**Kick-off: tracked beach-cleaning robot, trial unit**

We clear bathing beaches under contract and build our own field equipment. Hand crews miss the small litter. I want one tracked robot this year to learn from. It patrols dry sand, stops for an object ahead and takes a picture. If that shows litter, it picks the piece up and leaves the sand behind. A crew member empties it.

What it must do:
- Clean a strip at least 240 mm wide and keep pieces of 3 mm and over.
- Carry 0.1 kg of litter.
- Follow uneven sand with its pick-up edge, down to 3 mm below the ground the tracks stand on. Between pick-ups, carry that edge at least 10 mm clear of firm ground.
- Drive at 2 km/h and run for one hour on a charge.
- Weigh no more than 3 kg.
- Stay within 650 x 400 x 300 mm, cables included, in any working position. That is our van shelf.
- Have one outside switch that cuts all power.

It works in dry weather, in blown sand and salt air.

Our software already runs on these items, so the robot must carry them:
- a Raspberry Pi 5 (85 x 56 mm, M2.5 holes on 58 x 49)
- an Arduino Uno (68.6 x 53.3 mm)
- a USB webcam whose clip has a 1/4-20 thread
- an ultrasonic ranger on a 45 x 20 mm board

Materials and bought parts should stay under 900 euros. Our prototype workshop, which does sheet metal and small machined parts, will build it with one technician. There is no money for tooling that serves only this robot, and the bench filament printer has a 250 mm square bed.

Plan for one unit a year. Tell me plainly what you can't prove on paper.

# The design

Positions are in mm: x from the centre plane, y rearwards from the sprocket axis, z up from the ground.

**Where the pick-up goes**

1. *Loads.* I plan on 2.3 kg: 2.0 kg of chassis and about 0.3 kg of scoop and boom. Over two 40 mm tracks with 136 mm between the end ground wheels, 23 N gives 2 kPa. The cases that matter are carrying 0.1 kg, a lip caught while lifting, and 10 N of drag on the scoop.

2. *Scoop beside the right track.* Boards, battery and webcam need a 276 mm deck. A 147 mm deep scoop ahead of it makes 423 mm. That fits along the shelf's 650, but a simple hinge there tips the sieve. Beside the track, the length stays at 325 mm. The price is that the scoop's middle runs 248 mm off centre, so the software must sidestep to line it up with what the webcam saw.

**Lifting without spilling**

3. *Fore-and-aft hinge.* A hinge across the robot would tip the sieve toward its open lip or its heel. A pin along y keeps it level between them. It leans only 5.7° toward the inner cheek, which holds the litter.

4. *Crank and roller.* Scoop and litter, 0.33 kg at 290 mm from the pin, ask 0.33 x 9.81 x 0.29 = 0.94 N m. A servo on the pin itself gives 0.66 N m steadily, so that fails. Instead, a 7 mm crank pushes the arm up with a ball-bearing roller 63 mm from the pin: 14.9 N x 7 mm = about 0.1 N m. With the crank upright, holding takes about 0.01 N m.

5. *Nothing ties roller to arm.* At the dig position the roller drops clear and the scoop floats on the sand. A foot on the arm stops it at 1.3° down. A lip on the servo bracket stops an upward knock at 7.4°, before the boom's tail meets the left track.

6. *A caught lip.* The robot tips about its right track before the servo stalls. The chassis holds 2.0 x 9.81 x 91.5 mm = 1.8 N m, so at mid-width, 156 mm out, the scoop can pull down with 11.5 N, 8 N of it beyond its own load. The crank then needs 11.5 x 290 / 63 x 7 = 0.37 N m.

7. *Spruce boom.* Two 25 x 5 strips, lapped by 62 mm, weigh about 30 g. Aluminium of that size would weigh 190 g and cost more. Bending at the arm's mouth is 11.5 N x 204 mm / 104 mm³ = 23 MPa; clear spruce breaks at about 70. Twist is tighter: 8 N x 117 mm / (0.29 x 25 x 5²) = 5 MPa in shear, where I allow 7. That holds for a lip caught at mid-width, not nearer the track.

8. *Scoop in one piece.* It is 270 mm wide, with 3 mm cheeks, a 2 mm floor and a lip bevelled to 0.4 mm. Each cheek is glued to its boom strip on two shoulders, 2 x 8.5 x 3 = 51 mm²; a 20 mm window above the strip would leave only 15, so it is 8 mm wide. The floor has 53 x 28 holes of 2 mm. Through an open heel, incoming sand would push the litter out behind, so a 2 mm sieve wall closes it, 60 mm high with 53 x 11 more holes. The controller must end each dig after 200 mm; nothing measures that travel yet, so the motors need encoders, or a timed run proved by test. Even 10 mm deep, as at the outer cheek, and with nothing sifted, that sand heaped at 33° stands √(2 x 200 x 10 x tan 33°) = 51 mm high against the wall. Lifted unsifted, the dig's 0.6 kg of sand makes 9 N with scoop and litter, against the 11.5 N that tips the robot. But the sand lies deeper toward the outer cheek, which makes it about 1.6 of 1.8 N m on estimated weights, so the chassis must be weighed first.

**Driving on sand**

9. *Gearing.* Eighteen teeth at 8.7 mm pitch move the track 157 mm a turn, so 2 km/h is 213 rpm. The gearmotor is rated 0.49 N m at 200 rpm on 12 V, so full speed on the 11.1 V pack allows rather less. At the 25 mm pitch radius the rated torque is nearly 20 N a track, so the tracks lose their grip before the motors run out of pull.

10. *Sprockets from plate.* The bought track has two rows of windows 18.5 mm apart. Two 2 mm discs on 16.5 mm posts match them without a milled sprocket. The first ground wheel reaches between the discs, so ground contact starts at y 22 instead of 34.

11. *Overhang.* At the stall torque of 1.18 N m the track pulls 47 N, 24 mm outside the gearbox boss. That is 53 MPa of bending in the 6 mm shaft. The gearbox bushes have no rating I can check, so I must get one from the maker. A felt ring round the shaft, glued to the hull, fills the 1.25 mm up to the coupling and keeps blown sand off the bush.

12. *Wheels and tension.* Five wheels a side run on sealed 624 bearings. At motor stall, the two runs of track load the idler with about 83 N. The idler bolt has 5.5 mm of travel, which changes the loop by about 8.8 mm, one link.

**A chassis under 3 kg**

13. *Folded aluminium.* Hull, belly plate and deck are about 0.11 m² of 2 mm sheet: 0.6 kg in aluminium, 1.7 kg in steel. Steel would take the robot to 3.4 kg.

14. *Width.* The hull is 105 mm wide. Each motor takes 39 mm inward from its wall, so the two fit end to end.

**Power, boards and leads**

15. *Battery.* 11.1 V x 2.8 Ah is 31 Wh, or 1.3 hours at 24 W. The pack lies under the board stack, with 3 mm above it for swelling, 2 mm at the strap.

16. *One stack.* The driver and power boards copy the Pi's outline and holes, so one set of standoffs carries all three. A 16 A rocker at the rear cuts everything.

17. *Leads.* Motor and switch leads enter the hull through a rubber grommet. They pass a second one in the deck, except the right motor's, which go round the deck's edge. The servo stays on the hull, so no cable crosses a moving joint. The switch leads have a loop that lets the belly plate come off.

**Making one robot**

- Hull, belly plate, deck, fork, nut plates and sprocket discs: laser-cut, folded where needed, anodised. Clinch nuts let one person drive the screws from one side.
- Couplings, posts, wheels and spacers: turned from bar.
- Scoop: nylon powder, since 270 mm doesn't fit the 250 mm bed with the sieve lying flat. Lift arm, servo bracket and battery guard share its build.
- Boom and name board: sawn from planed strip.
- Driver and power boards: etched in FR4 and soldered. The model has them bare; their circuits and parts must still be drawn.
- All boards, with the Pi, Uno and ranger: lacquered against salt, their plugs, sockets and the ranger's cans masked.
- Tracks, gearmotors, felt rings, servo, battery and switch: bought.

**Putting it together**

- Fit the servo in its bracket and the arm in its fork. Screw both to the hull's top from inside, bracket first, then fit the deck posts.
- Fit motors, felt rings, sprockets and wheels, then close the tracks with their last pins.
- Draw up the leads and close the belly.
- Slide the inner strip into the arm and fix it with two screws.
- Build the deck aside, then screw it on. Slide in the battery and tape on the ranger.
- Glue the scoop and outer strip, tape the lap and plug in.
- Service: the servo comes out rearwards after four screws, the boom with its scoop after two.

**Check against the memo**

- Strip of 240 mm: met in width, 264 between cheeks and 260 at the bevelled lip, but not held at my 10 N of drag.
- Pieces of 3 mm: met on paper for a 200 mm dig. The holes in floor and wall are 2 mm, and the 51 mm heap stays below the wall's 60. The wall's height and drag are to be tested. Only 12% of the floor is open, so damp sand may clog it. How much dry sand stays in is to be tested too; if much, the holes must stand closer.
- Edge 3 mm down: travel met as drawn, 3.6 mm at the inner cheek and 10 at the outer. Folds and printing may take only 0.3 mm off the foot's 2 mm gap, so the foot must be filed to suit. How well it follows uneven sand is to be tested.
- Edge 10 mm clear: met on firm ground. The inner cheek rises 15.9 mm, and I estimate 2 to 3 mm of boom flex. Soft sand is to be tested.
- 0.1 kg of litter: met for servo, 0.1 of 0.66 N m, and for boom and tipping, 3.2 of 11.5 N. The wall stops it at the heel; whether any slides out over the lip is to be tested.
- 2 km/h: the gearing gives it with about 0.36 N m a motor at 11.1 V, 14 N a track, reckoned from the rated and stall torques; resistance in loose sand is to be tested.
- One hour: 1.3 by estimate, to be tested.
- 3 kg: 2.3 by estimate, to be weighed.
- Shelf: met, about 574 x 325 x 245 with cables and the scoop against its upper stop.
- One switch: met, 13.7 A with everything stalled against its 16. There is no separate emergency button.
- Emptying: met by hand, through the scoop's open front, 264 mm wide.
- Your electronics: met. The Uno sits on three of its four holes.
- Stopping for an object and judging its picture: to be tested with your software.
- Sand and salt: wheel bearings and servo are sealed, felt rings guard the gearboxes' shafts, and the boards are lacquered. Salt can rust the steel track pins, the zinc-plated washers and the computer's blackened screws, which must become stainless. The gearboxes' cases, at the hull's front corners, and the boards still lie open to sand, so not met. Both need covers: the gearboxes' must clear the lift ahead, the boards' must let the leads through and the computer's 6 W of heat out. To be tested, heat included.
- 900 euros: not costed; the parts list must be priced before release. Spruce, plate sprockets, bought tracks and the absence of moulds serve it.

Weak spots, all still open:
- Scoop drag turns the robot: each newton needs a 1.6 N thrust couple between the tracks. At my 10 N that is 16 N a track, each carrying only 11, so it slews off its strip. The scoop must go ahead of the robot, on a lift that keeps it level, and be low enough for the webcam and ranger to look over it. Even there, 10 N is about half the weight on the tracks, so their grip is to be tested.
- A lip caught at its inner corner, close to the track, tips the robot only at over 50 N. The boom would break in twist first. The lift ahead must give way, or its boom hold, at the servo's stall.
- One set screw holds each coupling against stall torque. Its grip must be worked out, and a second added if it falls short.
- The boom's tail clears the left track by about 1 mm at the upper stop. It must be sawn off short of the track.
- The USB cables loop out past the left track and can snag. They must be shorter and tied to the deck.
- About 12 mm stays open under the deck at the carry, the finger gap of EN 71-1. That is for toys; ISO 13854 asks 25. The arm's foot closes right down on the hull, and its top comes within about 1 mm of the bracket's lip, so both can pinch. The lift ahead must keep 25 mm open wherever it closes on something, or have a guard there.

The model below doesn't have the scoop and its lift ahead of the robot yet, nor the covers and the smaller changes named above, and all of these hold up its release. Moving the scoop also means working out its travel, clearance, servo load, tipping, weight and shelf size afresh.

design.py (build123d, millimetres) builds the pieces and their assembly, and ends with product, the parts list, where each made piece names the folder of its shop programs. Part 1 of 3:

FILE: design.py
"""A tracked beach-cleaning robot with a sieve scoop on a wooden boom. It drives toward -y; its right side is -x."""

import math

from build123d import *


SIDES = (-1, 1)  # right (the scoop's side), left
SHEET, BEND_R = 2, 2
M25_CLEAR, M3_CLEAR, M4_CLEAR = 2.8, 3.4, 4.5
M3_CLINCH_HOLE, M4_CLINCH_HOLE = 4.2, 5.4
M3_DRILL, M4_DRILL, DRILL_ANGLE = 2.5, 3.3, 118
WASHER_T, LARGE_WASHER_T = 0.5, {3: 0.8, 4: 1}
EDGE = 0.3  # chamfer on turned pieces

# Track and wheels
TRACK_X, TRACK_W, PITCH, LINKS = 76.5, 40, 8.7, 59
KNUCKLE_R, SHOE_T, GROUSER_H, GROUSER_W, GROUSER_L = 2, 3, 3.6, 2.2, 30
PIN_D, PIN_L = 1.5, 37
WIDE_KNUCKLES = ((2.4, 6.2), (12.3, 15.6))  # from and to, each side of the middle
NARROW_KNUCKLES = ((0, 2.1), (6.5, 12), (15.9, PIN_L / 2))
WINDOW_PITCH, WINDOW_W, TREAD_RIBS = 18.5, 3.2, (2.6, 6, 13.5)
HORN_GAP, HORN_T, HORN_H = 9, 1.8, 6  # guide horns
TEETH, SPROCKET_Z = 18, 44
PITCH_R = PITCH / 2 / math.sin(math.pi / TEETH)
WHEEL_D, WHEEL_W, WHEEL_LIP_D, WHEEL_SEAT_D, WHEEL_EDGE, SEAT_LEAD_IN = 30, 8, 10.5, 12.92, 0.8, 0.5
SWAGE_D, SWAGE_LIP_D, SWAGE_LIP_T = 13.9, 12.1, 0.7  # the seat's mouth is swaged hot over the bearing
GROUND_Z = GROUSER_H + KNUCKLE_R + WHEEL_D / 2
GROUND_Y, GROUND_PITCH = 22, 68  # the front wheel reaches in between the sprocket's discs
ROLLER, IDLER = (117.5, 54.5), (181, 51.5)
IDLER_TRAVEL, LOCK_SCREW_AHEAD, NUT_PLATE = 5, 20, (34, 14)  # the idler's slot takes up a whole link; a lock screw in a second slot keeps its nut plate
AXLES = {"top roller": ROLLER, "idler": IDLER, **{f"{name} wheel": (GROUND_Y + k * GROUND_PITCH, GROUND_Z) for k, name in ((2, "rear"), (1, "middle"), (0, "front"))}}
FIXED_AXLES = [axle for axle in AXLES.values() if axle != IDLER]
BEARING_BORE, BEARING_RING, BEARING_D, BEARING_W = 4, 6.9, 13, 5  # ball bearing 624
SPACER_D, SPACER_NOSE_D, SPACER_BORE, SPACER_FOOT_D, SPACER_FOOT_T = 8, 6.4, 4.2, 14, 3  # the foot spans the idler's slot

# Hull and belly plate
HULL_W, HULL_TOP, HULL_FRONT, HULL_REAR, BELLY_Z = 105, 69, -10, 194, 10
WALL_OUT, WALL_IN = HULL_W / 2, HULL_W / 2 - SHEET
WALL_TOP = HULL_TOP - SHEET - BEND_R
PLATE_W = HULL_W - 2 * SHEET - 0.6  # lip and belly plate
LIP_Y, LIP_L, LIP_ANGLE, LIP_CHAMFER, RELIEF_X = -14, 21, 42, 4.5, 48
NOSE_Y, NOSE_TOP, NOSE_BOTTOM, NOSE_R = -26, 51, 27.5, 4
TAB_YS, TAB_ZS, TAB_X, TAB_H, TAB_TIP, TAB_ROOT = (-7, HULL_REAR - 1.5 * SHEET), (20, 33), 42.3, 10, 37, 4.5
FRONT_WALL_W = 76  # the belly plate shuts the hull between the gearboxes
RAMP_Y, RAMP_ANGLE = 172, 35  # the belly rises behind the last ground wheel
GROMMET_HOLE, GROMMET_BORE, GROMMET_D, GROMMET_F, HULL_LEAD_Y, DECK_LEAD_Y = 25, 19, 31, 2, 144, 200  # rubber grommet 25 x 19
TIE_Y, TIE_SPAN, TIE_W, TIE_T, TIE_SLOT = 176, 22, 2.5, 1, (2, 3.5)  # a tie holds the leads on the hull's top
SWITCH_RIM, SWITCH_BODY, SWITCH_TAB, SWITCH_TAB_XS, SWITCH_TILT = (31, 25, 2.2), (28.5, 22, 17), (0.8, 6.3, 9), (0, 10), 8  # rocker switch 31 x 25
SWITCH_CUT, SWITCH_Z = (SWITCH_BODY[0] + 0.2, SWITCH_BODY[1]), 47
LONG_SPACER_L = TRACK_X - BEARING_W / 2 - WALL_OUT

# Gearmotors and sprockets
GEARBOX_D, GEARBOX_T, CAN_Y, CAN_D, CAN_L, TAG_L, TAG_Z = 38, 12, 27, 33, 23, 4, 11
MOTOR_HOLES, MOTOR_THREAD = [(y, z) for y in (-6, 30) for z in (-12, 12)], 5.5
BOSS_D, SHAFT_D, SHAFT_FLAT, SHAFT_L, FLAT_L = 10, 6, 2.5, 13, 9  # 6 mm D shaft, 5.5 over the flat
COUPLING_D, COUPLING_L, COUPLING_BORE_L, SET_SCREW_Z = 12, 31, 11, 5.5
PILOT_D, PILOT_L = 5.8, 11.7  # the drilled hole ahead of the reamer
SPIGOT_D, SPIGOT_AF, SPIGOT_L, DISC_PLAY = 9, 7, 1.7, 0.2
M4_THREAD_L, M4_DRILL_L = 8, 10
TIP_R, SEAT_R, FLANK_ANGLE, RIM_R, SPOKE_R, POST_CIRCLE_R = 26.6, 2.1, 22, 19.5, 9, 12.5
POST_D, POST_L, POST_THREAD_L = 6, WINDOW_PITCH - SHEET, 5.5
COUPLING_X = TRACK_X + POST_L / 2 - COUPLING_L
SEAL_D, SEAL_BORE, SEAL_T = 16, SHAFT_D + 0.06, COUPLING_X - WALL_OUT - 0.05  # felt ring between hull and coupling, drawn as stretched by the shaft

# Upper deck
DECK_POSTS, DECK_POST_L = [(side * x, y) for x, y in ((35, 7), (42, 187)) for side in SIDES], 40
DECK_Z = HULL_TOP + DECK_POST_L
DECK_TOP = DECK_Z + SHEET
DECK_OUTLINE, DECK_R = ((30, -37), (72, 6), (72, 198), (48, 239)), 4
DECK_SLOT_W, DECK_SLOTS = 3.5, ((66, 27, 97), (66, 120, 176), (58, 66, 97), (58, 120, 137), (58, 148, 174))  # x, from y, to y
CROSS_SLOT_W, CROSS_SLOT_X, CROSS_SLOT_L, CROSS_SLOT_YS = 2.5, 29.5, 15, (83, 92, 101)
LONG_SLOT, LONG_SLOT_Y = (72, 3), 122
DECK_HOLE_D, DECK_HOLES = 3, ((22, 2), (22, -8), (45, 76), (45, 101), (40, 198))

# Scoop, boom and name board
SCOOP_X, SCOOP_W, SCOOP_H, SCOOP_Z = -248, 270, 191, 0
SCOOP_LIP, SCOOP_HEEL, BAR_DEPTH = -86, 61, 37
CHEEK_T, FLOOR_T, SCOOP_R, BEVEL_L, BEVEL_T = 3, 2, 2, 6, 0.4
SIEVE_D, SIEVE_PITCH, SIEVE_COUNT, SIEVE_Y = 2, (4.9, 5), (53, 28), -11
HEEL_WALL_H, HEEL_WALL_ROWS = 60, 11  # higher than the sand heaped up by a 200 mm dig
STRIP_W, STRIP_T, STRIP_PLAY = 25, 5, 0.6
OUTER_STRIP, INNER_STRIP = (-420, -126), (-188, 84)  # from x, to x
OUTER_Y, INNER_Y, BOOM_Z = 25.5, 31.5, 80  # the strips' middles, and the face on which they are lapped
CHEEK_WINDOW_W, CHEEK_WINDOW_TOP = 8, 110
BOARD_L, BOARD_H, BOARD_T, BOARD_Z = 184, 30, 2, 152.5
TAPE_T, HANGER_W, HANGER_GRIP, LAP_TAPE_W, LAP_TAPE_X, NOSE_TAPE_W = 0.1, 24, 18, 48, -162, 72

# Scoop lift, between the hull and the deck
# The boom swings about a fore-and-aft pin, so the sieve stays level from lip to heel and leans only toward its inner cheek.
# The servo's crank pushes the arm up with a roller; the scoop sinks by its own weight, floats on the sand, and a knock lifts it off the roller.
# At the crank's top dead centre 12 mm remain under the deck, the finger gap of EN 71-1.
PIVOT_X, PIVOT_Y, PIVOT_Z = 42, 76, 82
CRANK_X, CRANK_Z, CRANK_R, CARRY, DIG = -28, 80, 7, 90, -30  # the crank's angles: at CARRY it stands upright, at DIG it has left the arm
CRANK_ROLLER_BORE, CRANK_ROLLER_RING, CRANK_ROLLER_D, CRANK_ROLLER_W = 3, 5.2, 10, 4  # ball bearing 623
CRANK_SPACER_D, CRANK_SPACER_L = 5, 2.5  # spacer and shim bear on the inner ring only
ARM_TOE, ARM_HEEL, ARM_REAR, ARM_BOTTOM, ARM_TOP, ARM_WALL = -44, 34, 54, 72, 88, 2.5
POCKET_XS, ARM_LEG_X, ARM_FOOT_GAP, BARREL_D, BARREL_L = (-38, -14), 18, 2, 14, 33  # the foot stops the arm on the hull
PAD_Z = CRANK_Z + CRANK_ROLLER_D / 2
DIP = math.degrees(math.asin(ARM_FOOT_GAP / (PIVOT_X - ARM_TOE)))
BOOM_SCREW_XS, INSERT_D, INSERT_L, INSERT_HOLE_L = (-4, 26), 4, 5.7, 7
BUSH_BORE, BUSH_D, BUSH_L, BUSH_FLANGE_D, BUSH_FLANGE_T = 6, 8, 6, 12, 1  # dry-running flanged plastic bush 6 x 8 x 6
BUSH_SEAT_D, END_PLAY = 7.95, 0.6  # reamed after printing
FORK_W, FORK_DEPTH, FORK_PILOT_D, FORK_SCREW_PITCH = BARREL_L + 2 * (BUSH_FLANGE_T + SHEET) + END_PLAY, 14, 5.6, 18
FORK_SCREWS = [(PIVOT_X, PIVOT_Y + side * FORK_SCREW_PITCH / 2) for side in SIDES]
SHOULDER_D, SHOULDER_L, SHOULDER_HEAD, SHOULDER_THREAD_L = 5.96, 40, (10, 4.5, 3), 9.5  # shoulder screw ISO 7379, 6 x 40, M5
SERVO_L, SERVO_W, SERVO_AXIS, SERVO_UP, SERVO_DOWN = 40.4, 20, 10.1, 10, 26.7  # standard hobby servo
EARS_L, EAR_T, EAR_HOLES, EAR_HOLE_D = 54.5, 2.5, (49.5, 10), 4.4
COLLAR_D, COLLAR_TOP, SPLINE_D, SPLINE_TOP, SPLINE_TEETH, SPLINE_THREAD_L = 13, 11.6, 5.9, 15.4, 25, 4.8
DISC_D, DISC_HUB_D, DISC_TOP, DISC_T = 20, 9, 16.6, 3  # 25-tooth disc horn
DISC_HOLES = ((CRANK_R, 0), (0, CRANK_R), (-CRANK_R, 0), (0, -CRANK_R))
SERVO_X, SERVO_Y = CRANK_X + SERVO_L / 2 - SERVO_AXIS, ARM_REAR + CRANK_SPACER_L + DISC_TOP  # the middle of the case, the ears' rear face
BRACKET_L, BRACKET_T, BRACKET_H, BRACKET_PLAY, BRACKET_SCREW_AHEAD = 60, 15, 25, 1, 11
BRACKET_SCREWS = [(SERVO_X + side * EAR_HOLES[0] / 2, SERVO_Y - EAR_T - BRACKET_SCREW_AHEAD) for side in SIDES]
STOP_XS, STOP_REACH, STOP_T = (-4, 8), 8, 4  # a lip on the bracket stops the arm's rise before the boom's tail meets the left track
STOP_FROM_PIN = PIVOT_X - STOP_XS[0], HULL_TOP + BRACKET_H - PIVOT_Z
RISE = math.degrees(math.acos((ARM_TOP - PIVOT_Z) / math.hypot(*STOP_FROM_PIN)) - math.atan2(*STOP_FROM_PIN))

# Board stack and battery; places on a board are taken from its middle
STACK_Y, PCB_L, PCB_W, PCB_T, PCB_R, PCB_HOLE_D = 152.5, 85, 56, 1.6, 3, 2.7
PCB_HOLES = [(x, y) for x in (-39, 19) for y in (-24.5, 24.5)]  # Raspberry Pi pattern, 58 x 49
BASE_POST_L, BRASS_POST_L, NYLON_POST_L, TOP_POST_L, STUD_L = 25, 8, 8, 5, 6
GUARD_T, GUARD_H, GUARD_SEAT_T, GUARD_BOSS_D, GUARD_POCKET_D = 1.5, 4, 1, 10, 6.4  # it keeps the battery off the driver board's pins
DRIVER_Z = DECK_TOP + BASE_POST_L + GUARD_SEAT_T
POWER_Z = DRIVER_Z + PCB_T + BRASS_POST_L + NYLON_POST_L
PI_Z = POWER_Z + PCB_T + TOP_POST_L
DRIVER_PLUGS = {"battery": (-5, -28), "switch": (-27, 28), "left motor": (-13, 28), "servo": (2, 28), "link": (31, 28), "right motor": (42.5, 6), "control": (42.5, -13)}
POWER_PLUGS = {"link": (31, 28), "computer": (-42.5, 0)}
BATTERY, VOLTS = (90, 40, 18), 11.1  # three pouch cells 604090
PAD_T, STRAP_W, STRAP_T, STRAP_X = 1, 16, 1, -14  # the battery's pad and strap
BATTERY_TOP = PAD_T + BATTERY[2]
PI_USB_X, PI_USB_YS, PI_USB_ZS, USB_A, USB_IN = 45.5, (1.1, 19), (3.9, 12.3), (12, 4.5), 8.5  # USB-A, 12 x 4.5
PI_CHIPS = ((-9.5, 11, 15, 10.5, 1), (16, 7, 12, 12, 1.2), (-31.5, -13, 6, 6, 0.9), (-10, 24.5, 51, 5, 2.5), (19, -18.5, 5, 5, 2.5), (24.5, 12, 5, 5, 1))  # x, y, length, width, height
PI_SHIELDS = ((-9.5, -5.5, 17, 17, 1.2), (-9.5, -5.5, 17, 12, 2.4), (-30, 14.5, 10.5, 13, 1.6), (-31.3, -25.5, 9, 7.4, 3.2), (-16.7, -25.5, 6.6, 7.5, 3), (-3.3, -25.5, 6.6, 7.5, 3), (34.9, -17.8, 21.2, 16, 13.5), (-41, -9.6, 3, 4.5, 3.3))
PI_CONNECTORS = ((6, -19.5, 3, 15.5, 4), (12.5, -19.5, 3, 15.5, 4), (-40, 2, 3, 12.5, 4), (24.2, 24, 3, 6, 4.3), (-10, -24, 5, 3, 4.3), (-23.5, -23.5, 4, 3, 4.3))
SHELL_T, SHELL_FLAP = 0.25, ((0, 0), (2.5, 0), (2.5, 10.5), (11, 10.5), (14, 13.5), (0, 13.5))  # the flap is folded round the network socket's side
PIN_PITCH, HEADER_PIN_D, HEADER_H = 2.54, 0.8, 8.5

# Arduino Uno; places are taken from the corner at its power jack
UNO_AT, UNO_ANGLE, UNO_SPACER_L = (30, 107), 202, 3
UNO_OUTLINE = ((0, 0), (66, 0), (66, 2.5), (68.6, 5.1), (68.6, 37.8), (66, 40.4), (66, 51.8), (64.5, 53.3), (0, 53.3))
UNO_HOLES = ((14, 2.5), (66, 7.6), (66, 35.6), (15.2, 50.8))  # the last has no room for a nut
UNO_HEADERS = {"power": (27.9, 2.5, 8), "analog": (50.8, 2.5, 6), "high": (18.8, 50.8, 10), "low": (45.7, 50.8, 8)}  # first pin's x, y, pins
UNO_PINS = {"5V": ("power", 4), "GND1": ("power", 5), "GND2": ("high", 3), "A0": ("analog", 0), "A1": ("analog", 1), "A2": ("analog", 2), "A4": ("analog", 4), "A5": ("analog", 5), "D12": ("high", 5), "D9": ("high", 8), "D6": ("low", 1), "D5": ("low", 2)}
UNO_DIP, UNO_JACK, UNO_USB, USB_B = (46, 16.4, 34, 7, 7), (4.4, 7.6, 12.4, 9, 11), (1.7, 38.1, 16, 12, 11), (8, 7.3)  # USB-B, 8 x 7.3
UNO_CHIPS = ((20, 34.5, 5, 5, 1), (7.5, 18, 6.5, 3.5, 1.6), (63.6, 28, 5, 7.6, 2.5), (18.5, 46, 7.6, 5, 2.5))
UNO_CAPS, UNO_METAL = ((20.5, 9), (27.5, 9)), ((19, 26, 11, 4.5, 3.5), (6, 49.5, 6, 6, 3))
JUMPER_L, JUMPER_PIN_L, GRIP_L, RELIEF_L = 14, 6, 24, 9
USB_PRELOAD = 0.04  # a plug presses its socket's springs back by this

# Webcam and ranger; the origin lies on the deck, under the webcam's back
CAM_Y, CAM_Z, CAM_W, CAM_H, CAM_D, CAM_BULGE, CAM_BACK_R = -22, 45, 74, 26, 20, 4, 14
BEZEL_W, BEZEL_T, TRIM_W, FACE_W, FACE_H, LENS_D, CAM_RIBS = 47, 2, 44, 41.5, 24, 11, range(54, 71, 4)
CLIP_W, CLIP_T, CLIP_HINGE_Y, CLIP_TAIL_Y, CLIP_RISE, CLIP_HINGE_D, NECK_D = 35, 5, -48, 12, 22, 9, 12
TRIPOD_D, TRIPOD_L, TRIPOD_Y = 6.35, 6.35, -4  # 1/4-20 UNC tripod thread
RANGER, RANGER_CAN_D, RANGER_CAN_L, RANGER_CAN_PITCH, RANGER_MESH_D, RANGER_PIN_Z = (45, 20, 1.2), 16, 12, 26, 12.5, -7.5
FERRITE_D, FERRITE_L, FERRITE_AT, FERRITE_WAY = 14, 26, (96, 52, 107), (-7, -13, -11)
USB_CABLE_D, CAM_CABLE_D, SERVO_WIRE_D, WIRE_D, POWER_WIRE_D = 4.5, 3.5, 1.3, 1.8, 2.4  # wires of 22, 20 and 16 AWG
INLINE_AT, INLINE_WAY, INLINE_L = (-72, 100, 122), (-6, -4, -7), 20

UP, DOWN = (Align.CENTER, Align.CENTER, Align.MIN), (Align.CENTER, Align.CENTER, Align.MAX)
ALONG_X, ALONG_Y = (0, 90, 0), (90, 0, 0)


def polar(radius, degrees):
    return radius * math.cos(math.radians(degrees)), radius * math.sin(math.radians(degrees))


def bent_section(*corners):
    """The section of a bent sheet, from the corners of its middle line."""
    with BuildSketch() as section:
        with BuildLine():
            FilletPolyline(*corners, radius=BEND_R + SHEET / 2)
        trace(line_width=SHEET)
    return section.sketch


def drilled_hole(d, depth):
    """A blind hole down from z = 0, with the drill's point."""
    with BuildPart() as hole:
        with BuildSketch(Plane.XZ):
            Polygon((0, 0), (0, -depth - d / 2 / math.tan(math.radians(DRILL_ANGLE / 2))), (d / 2, -depth), (d / 2, 0), align=None)
        revolve(axis=Axis.Z)
    return hole.part


def rims(part, group):
    return part.edges().filter_by(GeomType.CIRCLE).group_by(Axis.Z)[group].sort_by(SortBy.RADIUS)


def blocks(rows, z=0):
    """Parts that stand on a board: x, y, length, width, height."""
    for x, y, *size in rows:
        with Locations((x, y, z)):
            Box(*size, align=UP)


# ---- Chassis


def ramp_rise(y):
    return (y - RAMP_Y) * math.tan(math.radians(RAMP_ANGLE))


def hull_wall_sketch():
    """A side wall in y and z, below its bend."""
    front, rear = TAB_YS[0] + TAB_ROOT, TAB_YS[1] - TAB_ROOT
    low, notch = TAB_ZS[0] - TAB_H / 2, NOSE_BOTTOM + TAB_ZS[1] - TAB_ZS[0]
    with BuildSketch() as wall:
        Polygon((HULL_FRONT, WALL_TOP), (NOSE_Y, NOSE_TOP), (NOSE_Y, NOSE_BOTTOM), (front, NOSE_BOTTOM), (front, low), (front + low - BELLY_Z, BELLY_Z),
                (RAMP_Y, BELLY_Z), (rear, BELLY_Z + ramp_rise(rear)), (rear, notch), (HULL_REAR, notch), (HULL_REAR, WALL_TOP), align=None)
        fillet(wall.vertices().group_by(Axis.X)[0], NOSE_R)
        with Locations((0, SPROCKET_Z)):
            Circle(BOSS_D / 2 + 0.15, mode=Mode.SUBTRACT)
            with Locations(*MOTOR_HOLES):
                Circle(M3_CLEAR / 2, mode=Mode.SUBTRACT)
        with Locations(*FIXED_AXLES):
            Circle(M4_CLINCH_HOLE / 2, mode=Mode.SUBTRACT)
        with Locations(IDLER, (IDLER[0] - LOCK_SCREW_AHEAD, IDLER[1])):
            SlotCenterToCenter(IDLER_TRAVEL, M4_CLEAR, mode=Mode.SUBTRACT)
    return wall.sketch


def hull_top_openings():
    with BuildSketch() as openings:
        with Locations(*DECK_POSTS, *BRACKET_SCREWS, *FORK_SCREWS):
            Circle(M3_CLEAR / 2)
        with Locations((0, HULL_LEAD_Y)):
            Circle(GROMMET_HOLE / 2)
        with Locations(*[(side * (TIE_SPAN + TIE_SLOT[0]) / 2, TIE_Y) for side in SIDES]):
            Rectangle(*TIE_SLOT)
    return openings.sketch


def make_hull():
    top, wall = HULL_TOP - SHEET / 2, WALL_OUT - SHEET / 2
    reach, drop = polar(LIP_L, LIP_ANGLE)
    with BuildPart() as hull:
        extrude(Plane.YZ * bent_section((HULL_FRONT, top), (LIP_Y, top), (LIP_Y - reach, top - drop)), PLATE_W / 2, both=True)  # front lip
        chamfer(hull.faces().sort_by(Axis.Z)[0].edges().sort_by(SortBy.LENGTH)[:2], LIP_CHAMFER)
        with Locations(*[(side * WALL_IN, HULL_FRONT - SHEET / 2, top) for side in SIDES]):
            Box(2 * (WALL_IN - RELIEF_X), SHEET, 2 * SHEET, mode=Mode.SUBTRACT)  # corner reliefs
        channel = bent_section((-wall, WALL_TOP - SHEET), (-wall, top), (wall, top), (wall, WALL_TOP - SHEET))
        extrude(Plane.XZ.offset(-HULL_REAR) * channel, HULL_REAR - HULL_FRONT, dir=(0, -1, 0))
        for side in SIDES:
            extrude(Plane.YZ.offset(side * WALL_IN) * hull_wall_sketch(), SHEET, dir=(side, 0, 0))
            for y, z, back in zip(TAB_YS, TAB_ZS, (TAB_ROOT, -TAB_ROOT)):
                extrude(Plane.XY.offset(z) * bent_section((side * wall, y + back), (side * wall, y), (side * TAB_TIP, y)), TAB_H / 2, both=True)
                with Locations((side * TAB_X, y, z)):
                    Cylinder(M3_CLINCH_HOLE / 2, SHEET, rotation=ALONG_Y, mode=Mode.SUBTRACT)
        extrude(Plane.XY.offset(top) * hull_top_openings(), SHEET, both=True, mode=Mode.SUBTRACT)
    return hull.part


BELLY_FRONT, BELLY_REAR, BELLY_FLOOR, BELLY_TOP = TAB_YS[0] - SHEET, TAB_YS[1] + SHEET, BELLY_Z + SHEET / 2, WALL_TOP - 0.5
BELLY_LINE = ((BELLY_FRONT, BELLY_TOP), (BELLY_FRONT, BELLY_FLOOR), (RAMP_Y, BELLY_FLOOR), (BELLY_REAR, BELLY_FLOOR + ramp_rise(BELLY_REAR)), (BELLY_REAR, BELLY_TOP))
BELLY_SHOULDER = TAB_ZS[0] + TAB_H / 2


def make_belly_plate():
    with BuildPart() as belly:
        extrude(Plane.YZ * bent_section(*BELLY_LINE), PLATE_W / 2, both=True)
        with Locations(*[(side * PLATE_W / 2, BELLY_FRONT, BELLY_SHOULDER) for side in SIDES]):
            Box(PLATE_W - FRONT_WALL_W, SHEET, BELLY_TOP, align=UP, mode=Mode.SUBTRACT)  # room for the gearboxes
        with Locations(*[(side * TAB_X, y, z) for side in SIDES for y, z in zip((BELLY_FRONT, BELLY_REAR), TAB_ZS)]):
            Cylinder(M3_CLEAR / 2, SHEET, rotation=ALONG_Y, mode=Mode.SUBTRACT)
        with Locations((0, BELLY_REAR, SWITCH_Z)):
            Box(SWITCH_CUT[0], SHEET, SWITCH_CUT[1], mode=Mode.SUBTRACT)
    return belly.part


UNO_PLACE = Location((*UNO_AT, DECK_TOP + UNO_SPACER_L), (0, 0, UNO_ANGLE))
UNO_SCREWS = [tuple((UNO_PLACE * Pos(hole)).position)[:2] for hole in UNO_HOLES[:3]]
STACK_SCREWS = [(x, STACK_Y + y) for x, y in PCB_HOLES]


def deck_sketch():
    with BuildSketch() as deck:
        Polygon(*DECK_OUTLINE, *[(-x, y) for x, y in reversed(DECK_OUTLINE)], align=None)
        fillet(deck.vertices(), DECK_R)
        for side in SIDES:
            for x, start, end in DECK_SLOTS:
                with Locations((side * x, (start + end) / 2)):
                    SlotOverall(end - start, DECK_SLOT_W, rotation=90, mode=Mode.SUBTRACT)
            with Locations(*[(side * CROSS_SLOT_X, y) for y in CROSS_SLOT_YS]):
                SlotOverall(CROSS_SLOT_L, CROSS_SLOT_W, mode=Mode.SUBTRACT)
            with Locations(*[(side * x, y) for x, y in DECK_HOLES]):
                Circle(DECK_HOLE_D / 2, mode=Mode.SUBTRACT)
            with Locations((STRAP_X, STACK_Y + side * (BATTERY[1] / 2 + CROSS_SLOT_W / 2))):
                Rectangle(STRAP_W + 2, CROSS_SLOT_W, mode=Mode.SUBTRACT)
        with Locations((0, LONG_SLOT_Y)):
            SlotOverall(*LONG_SLOT, mode=Mode.SUBTRACT)
        with Locations((0, DECK_LEAD_Y)):
            Circle(GROMMET_HOLE / 2, mode=Mode.SUBTRACT)
        with Locations(*DECK_POSTS):
            Circle(M3_CLEAR / 2, mode=Mode.SUBTRACT)
        with Locations(*STACK_SCREWS, *UNO_SCREWS):
            Circle(M25_CLEAR / 2, mode=Mode.SUBTRACT)
        with Locations((0, CAM_Y + TRIPOD_Y)):
            Circle(TRIPOD_D / 2 + 0.2, mode=Mode.SUBTRACT)
    return deck.sketch


def make_upper_deck():
    with BuildPart() as deck:
        extrude(deck_sketch(), SHEET)
    return deck.part


# ---- Track drive


def make_gearbox():
    """Its face lies on z = 0, the shaft points to +z and the motor sits toward +x."""
    with BuildPart() as gearbox:
        with BuildSketch():
            with Locations((CAN_Y / 2, 0)):
                SlotCenterToCenter(CAN_Y, GEARBOX_D)
        extrude(amount=-GEARBOX_T)
        chamfer(gearbox.faces().sort_by(Axis.Z)[0].edges(), 0.6)
        Cylinder(BOSS_D / 2, SHEET, align=UP)
        with Locations((0, 0, SHEET)):
            Cylinder(SHAFT_D / 2 + 0.03, GEARBOX_T, align=DOWN, mode=Mode.SUBTRACT)
        with Locations(*MOTOR_HOLES):
            Cylinder(1.5, MOTOR_THREAD, align=DOWN, mode=Mode.SUBTRACT)
    return gearbox.part


def make_motor_can():
    with BuildPart() as can:
        with Locations((CAN_Y, 0, -GEARBOX_T)):
            Cylinder(CAN_D / 2, CAN_L, align=DOWN)
        fillet(rims(can, 0), 1.5)
        with Locations((CAN_Y, 0, -GEARBOX_T - CAN_L)):
            Cylinder(5, 2.5, align=DOWN)  # rear bearing
            with GridLocations(0, 2 * TAG_Z, 1, 2):
                Box(3, 0.5, TAG_L, align=DOWN)  # terminals
    return can.part


def make_motor_shaft():
    with BuildPart() as shaft:
        with Locations((0, 0, SHEET - GEARBOX_T + 0.1)):
            Cylinder(SHAFT_D / 2, SHAFT_L + GEARBOX_T - SHEET - 0.1, align=UP)
        chamfer(rims(shaft, -1), 0.5)
        with Locations((SHAFT_FLAT, 0, SHAFT_L)):
            Box(SHAFT_D, SHAFT_D, FLAT_L, align=(Align.MIN, Align.CENTER, Align.MAX), mode=Mode.SUBTRACT)
    return shaft.part


def make_coupling():
    with BuildPart() as coupling:
        Cylinder(COUPLING_D / 2, COUPLING_L, align=UP)
        chamfer(coupling.edges().filter_by(GeomType.CIRCLE), EDGE)
        with BuildSketch(Plane.XY.offset(COUPLING_L)):
            Circle(SPIGOT_D / 2)
            Rectangle(SPIGOT_AF, SPIGOT_D, mode=Mode.INTERSECT)
        extrude(amount=SPIGOT_L)
        with Locations((0, 0, COUPLING_L + SPIGOT_L)):
            add(drilled_hole(M4_DRILL, M4_DRILL_L), mode=Mode.SUBTRACT)
            Cylinder(2, M4_THREAD_L, align=DOWN, mode=Mode.SUBTRACT)
        add(drilled_hole(PILOT_D, PILOT_L), rotation=(180, 0, 0), mode=Mode.SUBTRACT)
        Cylinder(SHAFT_D / 2, COUPLING_BORE_L, align=UP, mode=Mode.SUBTRACT)
        with Locations((0, 0, SET_SCREW_Z)):
            Cylinder(1.5, COUPLING_D, rotation=ALONG_X, align=UP, mode=Mode.SUBTRACT)
    return coupling.part


POST_PLACES = [polar(POST_CIRCLE_R, angle) for angle in (60, 180, 300)]


def sprocket_sketch(keyed):
    """The outer disc is keyed on the coupling's flats; the inner one is centred on its body."""
    root = polar(SEAT_R, 90 + FLANK_ANGLE)
    flank = polar(2 * SEAT_R, FLANK_ANGLE)
    with BuildSketch() as gap:
        Circle(SEAT_R)
        Polygon((root[0], -root[1]), (root[0] + flank[0], -root[1] - flank[1]), (root[0] + flank[0], root[1] + flank[1]), root, align=None)
    with BuildSketch() as windows:
        Circle(RIM_R)
        RegularPolygon(SPOKE_R + SHEET, 3, major_radius=False, rotation=60, mode=Mode.SUBTRACT)
        fillet(windows.vertices(), 1.5)
    with BuildSketch() as disc:
        Circle(TIP_R)
        with PolarLocations(PITCH_R, TEETH):
            add(gap.sketch, mode=Mode.SUBTRACT)
        add(windows.sketch, mode=Mode.SUBTRACT)
        with Locations(*POST_PLACES):
            Circle(M3_CLEAR / 2, mode=Mode.SUBTRACT)
        with BuildSketch(mode=Mode.SUBTRACT):
            Circle(((SPIGOT_D if keyed else COUPLING_D) + DISC_PLAY) / 2)
            if keyed:
                Rectangle(SPIGOT_AF + DISC_PLAY, COUPLING_D, mode=Mode.INTERSECT)
    return disc.sketch


def make_outer_sprocket_disc():
    with BuildPart() as disc:
        extrude(sprocket_sketch(keyed=True), SHEET)
    return disc.part


def make_inner_sprocket_disc():
    with BuildPart() as disc:
        extrude(sprocket_sketch(keyed=False), SHEET)
    return disc.part


def make_sprocket_post():
    with BuildPart() as post:
        Cylinder(POST_D / 2, POST_L, align=UP)
        chamfer(post.edges().filter_by(GeomType.CIRCLE), EDGE)
        Cylinder(M3_DRILL / 2, POST_L, align=UP, mode=Mode.SUBTRACT)
        with Locations((0, 0, 0), (0, 0, POST_L - POST_THREAD_L)):
            Cylinder(1.5, POST_THREAD_L, align=UP, mode=Mode.SUBTRACT)
    return post.part


def make_wheel_blank():
    with BuildPart() as wheel:
        Cylinder(WHEEL_D / 2, WHEEL_W)
        chamfer(wheel.edges().filter_by(GeomType.CIRCLE), WHEEL_EDGE)
        with Locations((0, 0, WHEEL_W / 2)):
            CounterBoreHole(WHEEL_LIP_D / 2, WHEEL_SEAT_D / 2, (WHEEL_W + BEARING_W) / 2)
        chamfer(rims(wheel, -1)[0], SEAT_LEAD_IN)
    return wheel.part


def make_wheel():
    with BuildPart() as wheel:
        add(make_wheel_blank())
        with Locations((0, 0, BEARING_W / 2)):
            Cylinder(SWAGE_D / 2, SWAGE_LIP_T, align=UP)
            Cylinder(SWAGE_LIP_D / 2, SWAGE_LIP_T, align=UP, mode=Mode.SUBTRACT)
        with Locations((0, 0, BEARING_W / 2 + SWAGE_LIP_T)):
            Cylinder(SWAGE_D / 2, WHEEL_W, align=UP, mode=Mode.SUBTRACT)
    return wheel.part


def make_long_spacer():
    with BuildPart() as spacer:
        Cylinder(SPACER_D / 2, LONG_SPACER_L, align=UP)
        chamfer(rims(spacer, -1), (SPACER_D - SPACER_NOSE_D) / 2)  # it bears on the inner ring only
        Cylinder(SPACER_FOOT_D / 2, SPACER_FOOT_T, align=UP)
        Cylinder(SPACER_BORE / 2, LONG_SPACER_L, align=UP, mode=Mode.SUBTRACT)
    return spacer.part


def make_sleeve(d, bore, length):
    with BuildPart() as sleeve:
        Cylinder(d / 2, length, align=UP)
        Cylinder(bore / 2, length, align=UP, mode=Mode.SUBTRACT)
    return sleeve.part


def nut_plate_sketch():
    with BuildSketch() as plate:
        RectangleRounded(*NUT_PLATE, SHEET)
        with GridLocations(LOCK_SCREW_AHEAD, 0, 2, 1):
            Circle(M4_CLINCH_HOLE / 2, mode=Mode.SUBTRACT)
    return plate.sketch


def make_nut_plate():
    with BuildPart() as plate:
        extrude(nut_plate_sketch(), SHEET)
    return plate.part


def track_line():
    """Points on the line of the pins, from the sprocket's front over the top and back along the ground."""
    wheels = [(0, SPROCKET_Z, PITCH_R), *[(y, z, WHEEL_D / 2 + KNUCKLE_R) for y, z in AXLES.values()], (0, SPROCKET_Z, PITCH_R)]
    leaves = [math.degrees(math.atan2(b[1] - a[1], b[0] - a[0]) + math.acos((a[2] - b[2]) / math.dist(a[:2], b[:2]))) for a, b in zip(wheels, wheels[1:])]
    points = []
    for (y, z, r), start, end in zip(wheels, [180, *leaves], [*leaves, 170]):
        wrap = (start - end + 1) % 360 - 1
        points += [Vector(0, y, z) + Vector(0, *polar(r, start - wrap * k / 90)) for k in range(91)]
    return points


def link_places():
    """One place for each link, a pitch apart from pin to pin."""
    line = track_line()
    pins = [line[0]]
    for a, b in zip(line, line[1:]):
        while len(pins) < LINKS and (b - pins[-1]).length >= PITCH:
            way, back = (b - a).normalized(), pins[-1] - a
            pins.append(a + way * (back.dot(way) + math.sqrt(PITCH**2 - back.cross(way).length ** 2)))
    return [Location(a, (math.degrees(math.atan2(b.Z - a.Z, b.Y - a.Y)), 0, 0)) for a, b in zip(pins, pins[1:] + pins[:1])]


def make_track_link():
    """Pins along x at y = 0 and y = PITCH; the tread faces +z."""
    with BuildPart() as link:
        with BuildSketch(Plane.YZ):
            with Locations((0, 0), (PITCH, 0)):
                Circle(KNUCKLE_R)
            with Locations((PITCH / 2, 0)):
                Rectangle(PITCH, SHOE_T)
        extrude(amount=PIN_L / 2, both=True)
        with Locations((0, PITCH / 2, 0.5)):
            Box(TRACK_W, PITCH - 2 * KNUCKLE_R - 0.6, SHOE_T - 1)  # wings
        with Locations((0, GROUSER_W / 2 - 0.4, 0)):
            Box(GROUSER_L, GROUSER_W, GROUSER_H, align=UP)
        for side in SIDES:
            for k, x in enumerate(TREAD_RIBS):
                with Locations(Location((side * x, PITCH / 2 - 0.6, 0), (0, 0, side * (12 if k % 2 else -12)))):
                    Box(0.7, PITCH / 2, KNUCKLE_R + 0.3, align=UP)
            for y, neighbours in ((0, NARROW_KNUCKLES), (PITCH, WIDE_KNUCKLES)):
                for start, end in neighbours:
                    with Locations((side * (start + end) / 2, y, 0)):
                        Cylinder(KNUCKLE_R + 0.25, end - start + 0.6, rotation=ALONG_X, mode=Mode.SUBTRACT)
            with Locations((side * WINDOW_PITCH / 2, PITCH / 2 - 0.1, 0)):
                Box(WINDOW_W, PITCH - 2 * KNUCKLE_R + 0.1, 2 * GROUSER_H, mode=Mode.SUBTRACT)  # a tooth's window
            with Locations((side * WINDOW_PITCH / 2, PITCH, 0)):
                Box(WINDOW_W, PITCH, KNUCKLE_R, align=DOWN, mode=Mode.SUBTRACT)
                Cylinder(KNUCKLE_R, WINDOW_W, rotation=ALONG_X)  # the tooth drives this knuckle
            with BuildSketch(Plane.YZ.offset(side * HORN_GAP / 2)):
                with Locations((PITCH / 2, -HORN_H / 2)):
                    Trapezoid(PITCH - 2 * KNUCKLE_R - 0.7, HORN_H, 80, rotation=180)
            extrude(amount=side * HORN_T)
        with Locations((0, PITCH, 0)):
            Cylinder(PIN_D / 2 + 0.05, PIN_L, rotation=ALONG_X, mode=Mode.SUBTRACT)
        Cylinder(PIN_D / 2, PIN_L + 0.4, rotation=ALONG_X)  # pin
    return link.part


def make_track_chain():
    link = make_track_link().solid()
    return Compound([place * link for place in link_places()])


# ---- Scoop lift


def make_servo_case():
    """The ears' underside lies on z = 0, the output's axis is z, the longer end is at -x."""
    middle = SERVO_AXIS - SERVO_L / 2
    with BuildPart() as case:
        with Locations((middle, 0, -SERVO_DOWN)):
            Box(SERVO_L, SERVO_W, SERVO_UP + SERVO_DOWN, align=UP)
        fillet(case.edges().filter_by(Axis.Z), 1)
        with BuildSketch():
            with Locations((middle, 0)):
                RectangleRounded(EARS_L, SERVO_W, 1.6)
                with GridLocations(*EAR_HOLES, 2, 2):
                    Circle(EAR_HOLE_D / 2, mode=Mode.SUBTRACT)
        extrude(amount=EAR_T)
        Cylinder(COLLAR_D / 2, COLLAR_TOP, align=UP)
        with Locations((-8, 0, 0)):
            Cylinder(5, COLLAR_TOP, align=UP)  # cover of the last gear
        with Locations((0, 0, COLLAR_TOP)):
            Hole(SPLINE_D / 2 + 0.2, 2)
    return case.part


def spline_sketch():
    with BuildSketch() as spline:
        Circle(SPLINE_D / 2)
        with PolarLocations(SPLINE_D / 2, SPLINE_TEETH):
            Rectangle(0.1 * SPLINE_D, 1.3 * SPLINE_D / SPLINE_TEETH, mode=Mode.SUBTRACT)
    return spline.sketch


def make_servo_output():
    with BuildPart() as output:
        with Locations((0, 0, COLLAR_TOP - 2)):
            Cylinder(SPLINE_D / 2, 2.4, align=UP)
        extrude(Plane.XY.offset(SPLINE_TOP) * spline_sketch(), SPLINE_TOP - COLLAR_TOP, dir=(0, 0, -1))
        with Locations((0, 0, SPLINE_TOP)):
            Hole(1.5, SPLINE_THREAD_L)
    return output.part


def make_servo_horn():
    with BuildPart() as horn:
        with BuildSketch(Plane.XY.offset(DISC_TOP)):
            Circle(DISC_D / 2)
            with Locations(*DISC_HOLES):
                Circle(1.5, mode=Mode.SUBTRACT)
        extrude(amount=-DISC_T)
        with Locations((0, 0, DISC_TOP)):
            Cylinder(DISC_HUB_D / 2, DISC_TOP - COLLAR_TOP - 0.5, align=DOWN)
            Hole(1.6)
        extrude(Plane.XY.offset(SPLINE_TOP) * spline_sketch(), SPLINE_TOP - COLLAR_TOP, dir=(0, 0, -1), mode=Mode.SUBTRACT)
    return horn.part


def make_servo_bracket():
    """A bridge over the servo, which goes in and out from behind with its crank on. The ears seat on y = 0, and the feet stand on z = 0."""
    axis = CRANK_Z - HULL_TOP
    with BuildPart() as bracket:
        with BuildSketch(Plane.XZ) as bridge:
            Rectangle(BRACKET_L, BRACKET_H, align=(Align.CENTER, Align.MIN))
            fillet(bridge.vertices().group_by(Axis.Y)[-1], 3)
            Rectangle(SERVO_L + BRACKET_PLAY, axis + (SERVO_W + BRACKET_PLAY) / 2, align=(Align.CENTER, Align.MIN), mode=Mode.SUBTRACT)
        extrude(amount=BRACKET_T)
        with Locations((STOP_XS[0] - SERVO_X, 0, BRACKET_H)):
            Box(STOP_XS[1] - STOP_XS[0], BRACKET_T + STOP_REACH, STOP_T, align=(Align.MIN, Align.MAX, Align.MIN))  # the arm's upper stop
        with BuildSketch(Plane.XZ):
            with Locations((0, axis)):
                with GridLocations(*EAR_HOLES, 2, 2):
                    Circle(INSERT_D / 2)
        extrude(amount=INSERT_HOLE_L, mode=Mode.SUBTRACT)
        with Locations(*[(x - SERVO_X, -BRACKET_SCREW_AHEAD, 0) for x, _ in BRACKET_SCREWS]):
            Cylinder(INSERT_D / 2, INSERT_HOLE_L, align=UP, mode=Mode.SUBTRACT)
    return bracket.part


FORK_LEG, FORK_FLOOR = (FORK_W - SHEET) / 2, HULL_TOP - PIVOT_Z + SHEET / 2


def make_pivot_fork():
    """About the pin, which lies along y."""
    with BuildPart() as fork:
        extrude(Plane.YZ * bent_section((-FORK_LEG, 0), (-FORK_LEG, FORK_FLOOR), (FORK_LEG, FORK_FLOOR), (FORK_LEG, 0)), FORK_DEPTH / 2, both=True)
        with GridLocations(0, 2 * FORK_LEG, 1, 2):
            Cylinder(FORK_DEPTH / 2, SHEET, rotation=ALONG_Y)
        Cylinder(BUSH_BORE / 2, FORK_W, rotation=ALONG_Y, mode=Mode.SUBTRACT)
        with Locations(*[(0, y - PIVOT_Y, FORK_FLOOR) for _, y in FORK_SCREWS]):
            Cylinder(M3_CLINCH_HOLE / 2, SHEET, mode=Mode.SUBTRACT)
    return fork.part


def make_lift_arm():
    """A sleeve at its toe takes the boom's twist and drag; behind the sleeve the crank's roller runs under the roof of a pocket."""
    slot_w, slot_h = STRIP_W + STRIP_PLAY, STRIP_T + STRIP_PLAY
    front, back = INNER_Y - slot_w / 2, INNER_Y + slot_w / 2
    near, far = (PIVOT_Y + side * BARREL_L / 2 for side in SIDES)
    with BuildPart() as arm:
        with BuildSketch(Plane.YZ.offset(ARM_TOE)):
            Polygon((front - ARM_WALL, ARM_BOTTOM), (ARM_REAR, ARM_BOTTOM), (ARM_REAR, ARM_TOP), (front - ARM_WALL, ARM_TOP), align=None)
            with Locations((INNER_Y, BOOM_Z + slot_h / 2)):
                Rectangle(slot_w, slot_h, mode=Mode.SUBTRACT)
        extrude(amount=ARM_HEEL - ARM_TOE)
        with Locations((POCKET_XS[1], back, BOOM_Z)):
            Box(ARM_HEEL - POCKET_XS[1], slot_w + ARM_WALL, ARM_TOP - BOOM_Z, align=(Align.MIN, Align.MAX, Align.MIN), mode=Mode.SUBTRACT)  # open over the screws
        with Locations((POCKET_XS[0], back + ARM_WALL, PAD_Z)):
            Box(POCKET_XS[1] - POCKET_XS[0], ARM_REAR - back, PAD_Z - ARM_BOTTOM, align=(Align.MIN, Align.MIN, Align.MAX), mode=Mode.SUBTRACT)  # the roller's pocket
        with Locations((ARM_TOE, ARM_REAR, ARM_BOTTOM)):
            Box(POCKET_XS[0] - ARM_TOE, ARM_REAR - INNER_Y, ARM_BOTTOM - HULL_TOP - ARM_FOOT_GAP, align=(Align.MIN, Align.MAX, Align.MAX))  # foot
        with BuildSketch(Plane.XY.offset(PIVOT_Z)):  # leg
            Polygon((ARM_LEG_X, ARM_REAR), (ARM_HEEL, ARM_REAR), (ARM_HEEL, near), (PIVOT_X, near), (PIVOT_X, far), (ARM_HEEL, far), (ARM_LEG_X, PIVOT_Y), align=None)
        extrude(amount=ARM_TOP - PIVOT_Z, both=True)
        with Locations((PIVOT_X, PIVOT_Y, PIVOT_Z)):
            Cylinder(BARREL_D / 2, BARREL_L, rotation=ALONG_Y)
            Cylinder(BUSH_SEAT_D / 2, BARREL_L, rotation=ALONG_Y, mode=Mode.SUBTRACT)
        chamfer(arm.edges().filter_by(GeomType.CIRCLE).filter_by(lambda edge: math.isclose(edge.radius, BUSH_SEAT_D / 2)), SEAT_LEAD_IN)
        chamfer(arm.faces().sort_by(Axis.X)[0].inner_wires()[0].edges(), SEAT_LEAD_IN)
        with Locations(*[(x, INNER_Y, BOOM_Z) for x in BOOM_SCREW_XS]):
            Hole(INSERT_D / 2, BOOM_Z - ARM_BOTTOM)
    return arm.part


def make_bush():
    with BuildPart() as bush:
        Cylinder(BUSH_D / 2, BUSH_L - BUSH_FLANGE_T, align=DOWN)
        Cylinder(BUSH_FLANGE_D / 2, BUSH_FLANGE_T, align=UP)
        Cylinder(BUSH_BORE / 2, 2 * BUSH_L, mode=Mode.SUBTRACT)
        chamfer([rims(bush, 0)[-1], rims(bush, -1)[0]], EDGE)
    return bush.part


def make_inner_boom_strip():
    with BuildPart() as strip:
        with Locations((sum(INNER_STRIP) / 2, 0, 0)):
            Box(INNER_STRIP[1] - INNER_STRIP[0], STRIP_W, STRIP_T)
        with Locations(*[(x, 0) for x in BOOM_SCREW_XS]):
            Hole(M3_CLEAR / 2)
    return strip.part


def make_outer_boom_strip():
    with BuildPart() as strip:
        with Locations((sum(OUTER_STRIP) / 2, 0, 0)):
            Box(OUTER_STRIP[1] - OUTER_STRIP[0], STRIP_W, STRIP_T)
    return strip.part


def make_scoop():
    top, inside = SCOOP_Z + SCOOP_H, SCOOP_W - 2 * CHEEK_T
    with BuildPart() as scoop:
        with BuildSketch(Plane.XZ.offset(-SCOOP_HEEL)) as frame:
            with Locations((0, SCOOP_Z + SCOOP_H / 2)):
                Rectangle(SCOOP_W, SCOOP_H)
            fillet(frame.vertices().group_by(Axis.Y)[-1], SCOOP_R + CHEEK_T)
            with Locations((0, (SCOOP_Z + FLOOR_T + top - CHEEK_T) / 2)):
                RectangleRounded(inside, SCOOP_H - FLOOR_T - CHEEK_T, SCOOP_R, mode=Mode.SUBTRACT)
        extrude(amount=SCOOP_HEEL - SCOOP_LIP)
        with BuildSketch(Plane.YZ):  # the cheeks taper to the top bar
            Polygon((SCOOP_LIP, SCOOP_Z + FLOOR_T + SCOOP_R + 1), (SCOOP_HEEL - BAR_DEPTH, top), (SCOOP_LIP, top), align=None)
        extrude(amount=SCOOP_W / 2, both=True, mode=Mode.SUBTRACT)
        with BuildSketch(Plane.YZ):  # bevel of the digging lip
            Polygon((SCOOP_LIP, SCOOP_Z + BEVEL_T), (SCOOP_LIP + BEVEL_L, SCOOP_Z + FLOOR_T), (SCOOP_LIP, SCOOP_Z + FLOOR_T), align=None)
        extrude(amount=inside / 2 - SCOOP_R, both=True, mode=Mode.SUBTRACT)
        with BuildSketch(Plane.XZ.offset(-SCOOP_HEEL)):  # sieve wall across the heel
            with Locations((0, SCOOP_Z + HEEL_WALL_H / 2)):
                Rectangle(SCOOP_W, HEEL_WALL_H)
                with GridLocations(*SIEVE_PITCH, SIEVE_COUNT[0], HEEL_WALL_ROWS):
                    Circle(SIEVE_D / 2, mode=Mode.SUBTRACT)
        extrude(amount=FLOOR_T)
        for side, y, bottom in ((-1, OUTER_Y, BOOM_Z - STRIP_T), (1, INNER_Y, BOOM_Z)):
            with BuildSketch(Plane.YZ.offset(side * SCOOP_W / 2)):  # the window's shoulders bear on the boom
                with Locations((y, bottom - STRIP_PLAY)):
                    Rectangle(STRIP_W + STRIP_PLAY, STRIP_T + STRIP_PLAY, align=(Align.CENTER, Align.MIN))
                with Locations((y, bottom)):
                    Rectangle(CHEEK_WINDOW_W, CHEEK_WINDOW_TOP - bottom, align=(Align.CENTER, Align.MIN))
            extrude(amount=-side * CHEEK_T, mode=Mode.SUBTRACT)
        with Locations((0, SIEVE_Y, SCOOP_Z + FLOOR_T / 2)):
            with GridLocations(*SIEVE_PITCH, *SIEVE_COUNT):
                Cylinder(SIEVE_D / 2, 2 * FLOOR_T, mode=Mode.SUBTRACT)
    return scoop.part


def make_name_board():
    with BuildPart() as board:
        Box(BOARD_L, BOARD_T, BOARD_H)
    return board.part




def make_tape(width, *legs):
    """A strip with its width along y; each leg is a rectangle in x and z, from corner to corner."""
    with BuildPart() as tape:
        for (x0, z0), (x1, z1) in legs:
            with Locations(((x0 + x1) / 2, 0, (z0 + z1) / 2)):
                Box(abs(x1 - x0), width, abs(z1 - z0))
    return tape.part


def make_hanger_tape():
    return make_tape(HANGER_W, ((-HANGER_GRIP, 0), (TAPE_T, TAPE_T)), ((0, 0), (TAPE_T, BOARD_Z - BOARD_H / 2 + 5 - SCOOP_Z - SCOOP_H)))


def make_lap_tape():
    with BuildPart() as tape:
        with BuildSketch(Plane.YZ):
            with Locations((OUTER_Y, -STRIP_T / 2), (INNER_Y, STRIP_T / 2)):
                Rectangle(STRIP_W + 2 * TAPE_T, STRIP_T + 2 * TAPE_T)
            with Locations((OUTER_Y, -STRIP_T / 2), (INNER_Y, STRIP_T / 2)):
                Rectangle(STRIP_W, STRIP_T, mode=Mode.SUBTRACT)
        extrude(amount=LAP_TAPE_W / 2, both=True)
    return tape.part


def make_battery_tape():
    return make_tape(BATTERY[1] - 2, ((0, 0), (DECK_OUTLINE[1][0] - BATTERY[0] / 2, TAPE_T)), ((0, 0), (TAPE_T, BATTERY[2] / 2)))

def make_uno_tape():
    top = UNO_SPACER_L + PCB_T
    with BuildPart() as tape:
        add(make_tape(18, ((0, 0), (44, TAPE_T)), ((0, 0), (TAPE_T, top)), ((-2, top), (TAPE_T, top + TAPE_T))))
        with Locations((28, 0, 0)):
            Box(28, 43, TAPE_T, align=(Align.CENTER, Align.MIN, Align.MIN))  # a second strip crosses it toward the front
    return tape.part


def make_clip_tape():
    half = CLIP_W / 2
    legs = [leg for side in SIDES for leg in (((side * half, 0), (side * 42, TAPE_T)), ((side * half, 0), (side * (half + TAPE_T), CLIP_T + TAPE_T)))]
    return make_tape(18, ((-half, CLIP_T), (half, CLIP_T + TAPE_T)), *legs)


def make_nose_tape():
    """It ties the webcam's overhanging clip down to the hull."""
    hinge = CAM_Y + CLIP_HINGE_Y
    sticky = ((hinge + 10, DECK_TOP), (hinge, DECK_TOP), (LIP_Y, HULL_TOP), (0, HULL_TOP))
    back = ((0, HULL_TOP + TAPE_T), (LIP_Y, HULL_TOP + TAPE_T), (hinge + 3 * TAPE_T, DECK_TOP - TAPE_T), (hinge + 10, DECK_TOP - TAPE_T))
    with BuildPart() as tape:
        with BuildSketch(Plane.YZ):
            Polygon(*sticky, *back, align=None)
        extrude(amount=NOSE_TAPE_W / 2, both=True)
    return tape.part


def make_boom_tape():
    """Over the boom's outer end."""
    return make_tape(STRIP_W, ((-TAPE_T, 0), (20, TAPE_T)), ((-TAPE_T, -STRIP_T), (0, 0)))


def make_webcam_tape():
    """From the ranger's foot over the webcam's top."""
    return make_tape(RANGER[0], ((RANGER[2], 0), (CAM_D + BEZEL_T, TAPE_T)), ((RANGER[2], 0), (RANGER[2] + TAPE_T, 1.2)))


def make_ranger_tape():
    return make_tape(12, ((0, -14), (TAPE_T, 7)))


# ---- Boards, sensors and supply


def make_bare_board():
    """The driver board, the power board and the Raspberry Pi share one outline."""
    with BuildPart() as board:
        with BuildSketch():
            RectangleRounded(PCB_L, PCB_W, PCB_R)
            with Locations(*PCB_HOLES):
                Circle(PCB_HOLE_D / 2, mode=Mode.SUBTRACT)
        extrude(amount=PCB_T)
    return board.part


def make_driver_board():
    return make_bare_board()


def make_power_board():
    return make_bare_board()


def make_blocks(rows):
    with BuildPart() as parts:
        blocks(rows, PCB_T)
    return parts.part


def make_pi_sockets():
    with BuildPart() as metal:
        blocks(PI_SHIELDS, PCB_T)
        blocks([(PI_USB_X - 8.7, y, 17.4, 14.4, 16) for y in PI_USB_YS], PCB_T)
        with Locations(*[(PI_USB_X, y, PCB_T + z) for y in PI_USB_YS for z in PI_USB_ZS]):
            Box(2 * USB_IN, *USB_A, mode=Mode.SUBTRACT)
        with Locations((PI_USB_X, PI_SHIELDS[6][1], PCB_T + 6.5)):
            Box(24, 11.8, 8.5, mode=Mode.SUBTRACT)  # network socket
        for x, y, length, width, height in PI_SHIELDS[3:6]:  # USB-C and micro HDMI mouths
            with Locations((x, y - width / 2, PCB_T + height / 2)):
                Box(length - 0.8, 10, height - 0.8, mode=Mode.SUBTRACT)
        with Locations(*[(x, y, PCB_T + height) for x, y, _, _, height in PI_SHIELDS[4:6]]):  # latch slots
            with GridLocations(1.4, 0, 4, 1):
                Box(0.4, 2.5, 2 * SHELL_T, mode=Mode.SUBTRACT)
        with Locations(*[(PI_USB_X - 4, y, PCB_T + 16) for y in PI_USB_YS]):  # slits of the spring tongues
            with GridLocations(0, 2.2, 1, 4):
                Box(5, 0.5, 2 * SHELL_T, mode=Mode.SUBTRACT)
        x, y, length, width, _ = PI_SHIELDS[6]
        with BuildSketch(Plane.XZ.offset(width / 2 - y)):
            with Locations((x - length / 2, PCB_T)):
                Polygon(*SHELL_FLAP, align=None)
        extrude(amount=SHELL_T)
    return metal.part


def make_pi_pins():
    with BuildPart() as pins:
        for (x, y, _, _, height), count in ((PI_CHIPS[3], 20), (PI_CHIPS[4], 2)):
            with Locations((x, y, PCB_T + height)):
                with GridLocations(PIN_PITCH, PIN_PITCH, count, 2):
                    Box(0.64, 0.64, HEADER_H - height, align=UP)
    return pins.part


def make_uno_board():
    with BuildPart() as board:
        with BuildSketch():
            Polygon(*UNO_OUTLINE, align=None)
            with Locations(*UNO_HOLES):
                Circle(1.6, mode=Mode.SUBTRACT)
        extrude(amount=PCB_T)
    return board.part


def uno_pin(header, number):
    x, y, _ = UNO_HEADERS[header]
    return x + number * PIN_PITCH, y, PCB_T + HEADER_H


def make_uno_headers():
    with BuildPart() as parts:
        blocks([UNO_DIP, UNO_JACK, *UNO_CHIPS], PCB_T)
        blocks([(x + (pins - 1) * PIN_PITCH / 2, y, pins * PIN_PITCH, 2.5, HEADER_H) for x, y, pins in UNO_HEADERS.values()], PCB_T)
        with Locations(*[uno_pin(header, k) for header, (_, _, pins) in UNO_HEADERS.items() for k in range(pins)]):
            Hole(HEADER_PIN_D / 2, JUMPER_PIN_L + 1)
        with Locations((UNO_JACK[0] - UNO_JACK[2] / 2, UNO_JACK[1], PCB_T + 6.5)):
            Cylinder(3.1, 18, rotation=ALONG_X, mode=Mode.SUBTRACT)
    return parts.part


def make_uno_metal():
    x, y, length, _, height = UNO_USB
    with BuildPart() as metal:
        blocks([UNO_USB, *UNO_METAL], PCB_T)
        with Locations((x - length / 2, y, PCB_T + height / 2)):
            Box(2 * USB_IN, *USB_B, mode=Mode.SUBTRACT)
        with Locations(*[(*at, PCB_T) for at in UNO_CAPS]):
            Cylinder(3.1, 5.5, align=UP)
        with Locations((*UNO_DIP[:2], PCB_T)):
            with GridLocations(PIN_PITCH - 0.1, UNO_DIP[3] + 0.4, 14, 2):
                Box(1.3, 0.4, UNO_DIP[4] - 1.5, align=UP)  # the controller's legs
    return metal.part


def make_jumper_plug():
    with BuildPart() as plug:
        Box(2.5, 2.5, JUMPER_L, align=UP)
        Cylinder(HEADER_PIN_D / 2, JUMPER_PIN_L, align=DOWN)
    return plug.part


def make_usb_shell(size):
    """A plug's metal end; the socket's mouth is at x = 0."""
    with BuildPart() as shell:
        with Locations((-USB_IN, 0, 0)):
            Box(USB_IN + 3.5, size[0], size[1] + USB_PRELOAD, align=(Align.MIN, Align.CENTER, Align.CENTER))
    return shell.part


def make_usb_grip(size, cable):
    width, height = size[0] + 3.5, size[1] + 3.5
    with BuildPart() as grip:
        for x, scale_ in ((3.5, 1), (3.5 + GRIP_L / 2, 1), (3.5 + GRIP_L, 0.65)):
            with BuildSketch(Plane.YZ.offset(x)):
                RectangleRounded(width * scale_, min(height, width * scale_), 2)
        loft(ruled=True)
        with Locations(*[(3.5 + GRIP_L / 4, side * width / 2, 0) for side in SIDES]):
            with GridLocations(1.4, 0, 7, 1):
                Box(0.6, 0.5, height - 4, mode=Mode.SUBTRACT)  # finger grooves
        with Locations((3.5 + GRIP_L, 0, 0)):
            Cylinder(cable / 2 + 0.6, RELIEF_L, rotation=ALONG_X, align=UP)
            with Locations(*[(2.4 * k, 0, 0) for k in (1, 2, 3)]):
                Cylinder(cable / 2 + 1.3, 1.3, rotation=ALONG_X)  # ribs of the strain relief
    return grip.part


def barrel(width, height):
    """The webcam's outline: flat above and below, bulging at both ends."""
    x, z = width / 2 - CAM_BULGE, height / 2
    with BuildSketch() as outline:
        with BuildLine():
            for side in SIDES:
                ThreePointArc((side * x, -z), (side * width / 2, 0), (side * x, z))
                Line((-x, side * z), (x, side * z))
        make_face()
    return outline.sketch


def cam_plane(ahead):
    return Plane.XZ.offset(ahead) * Pos(0, CAM_Z)
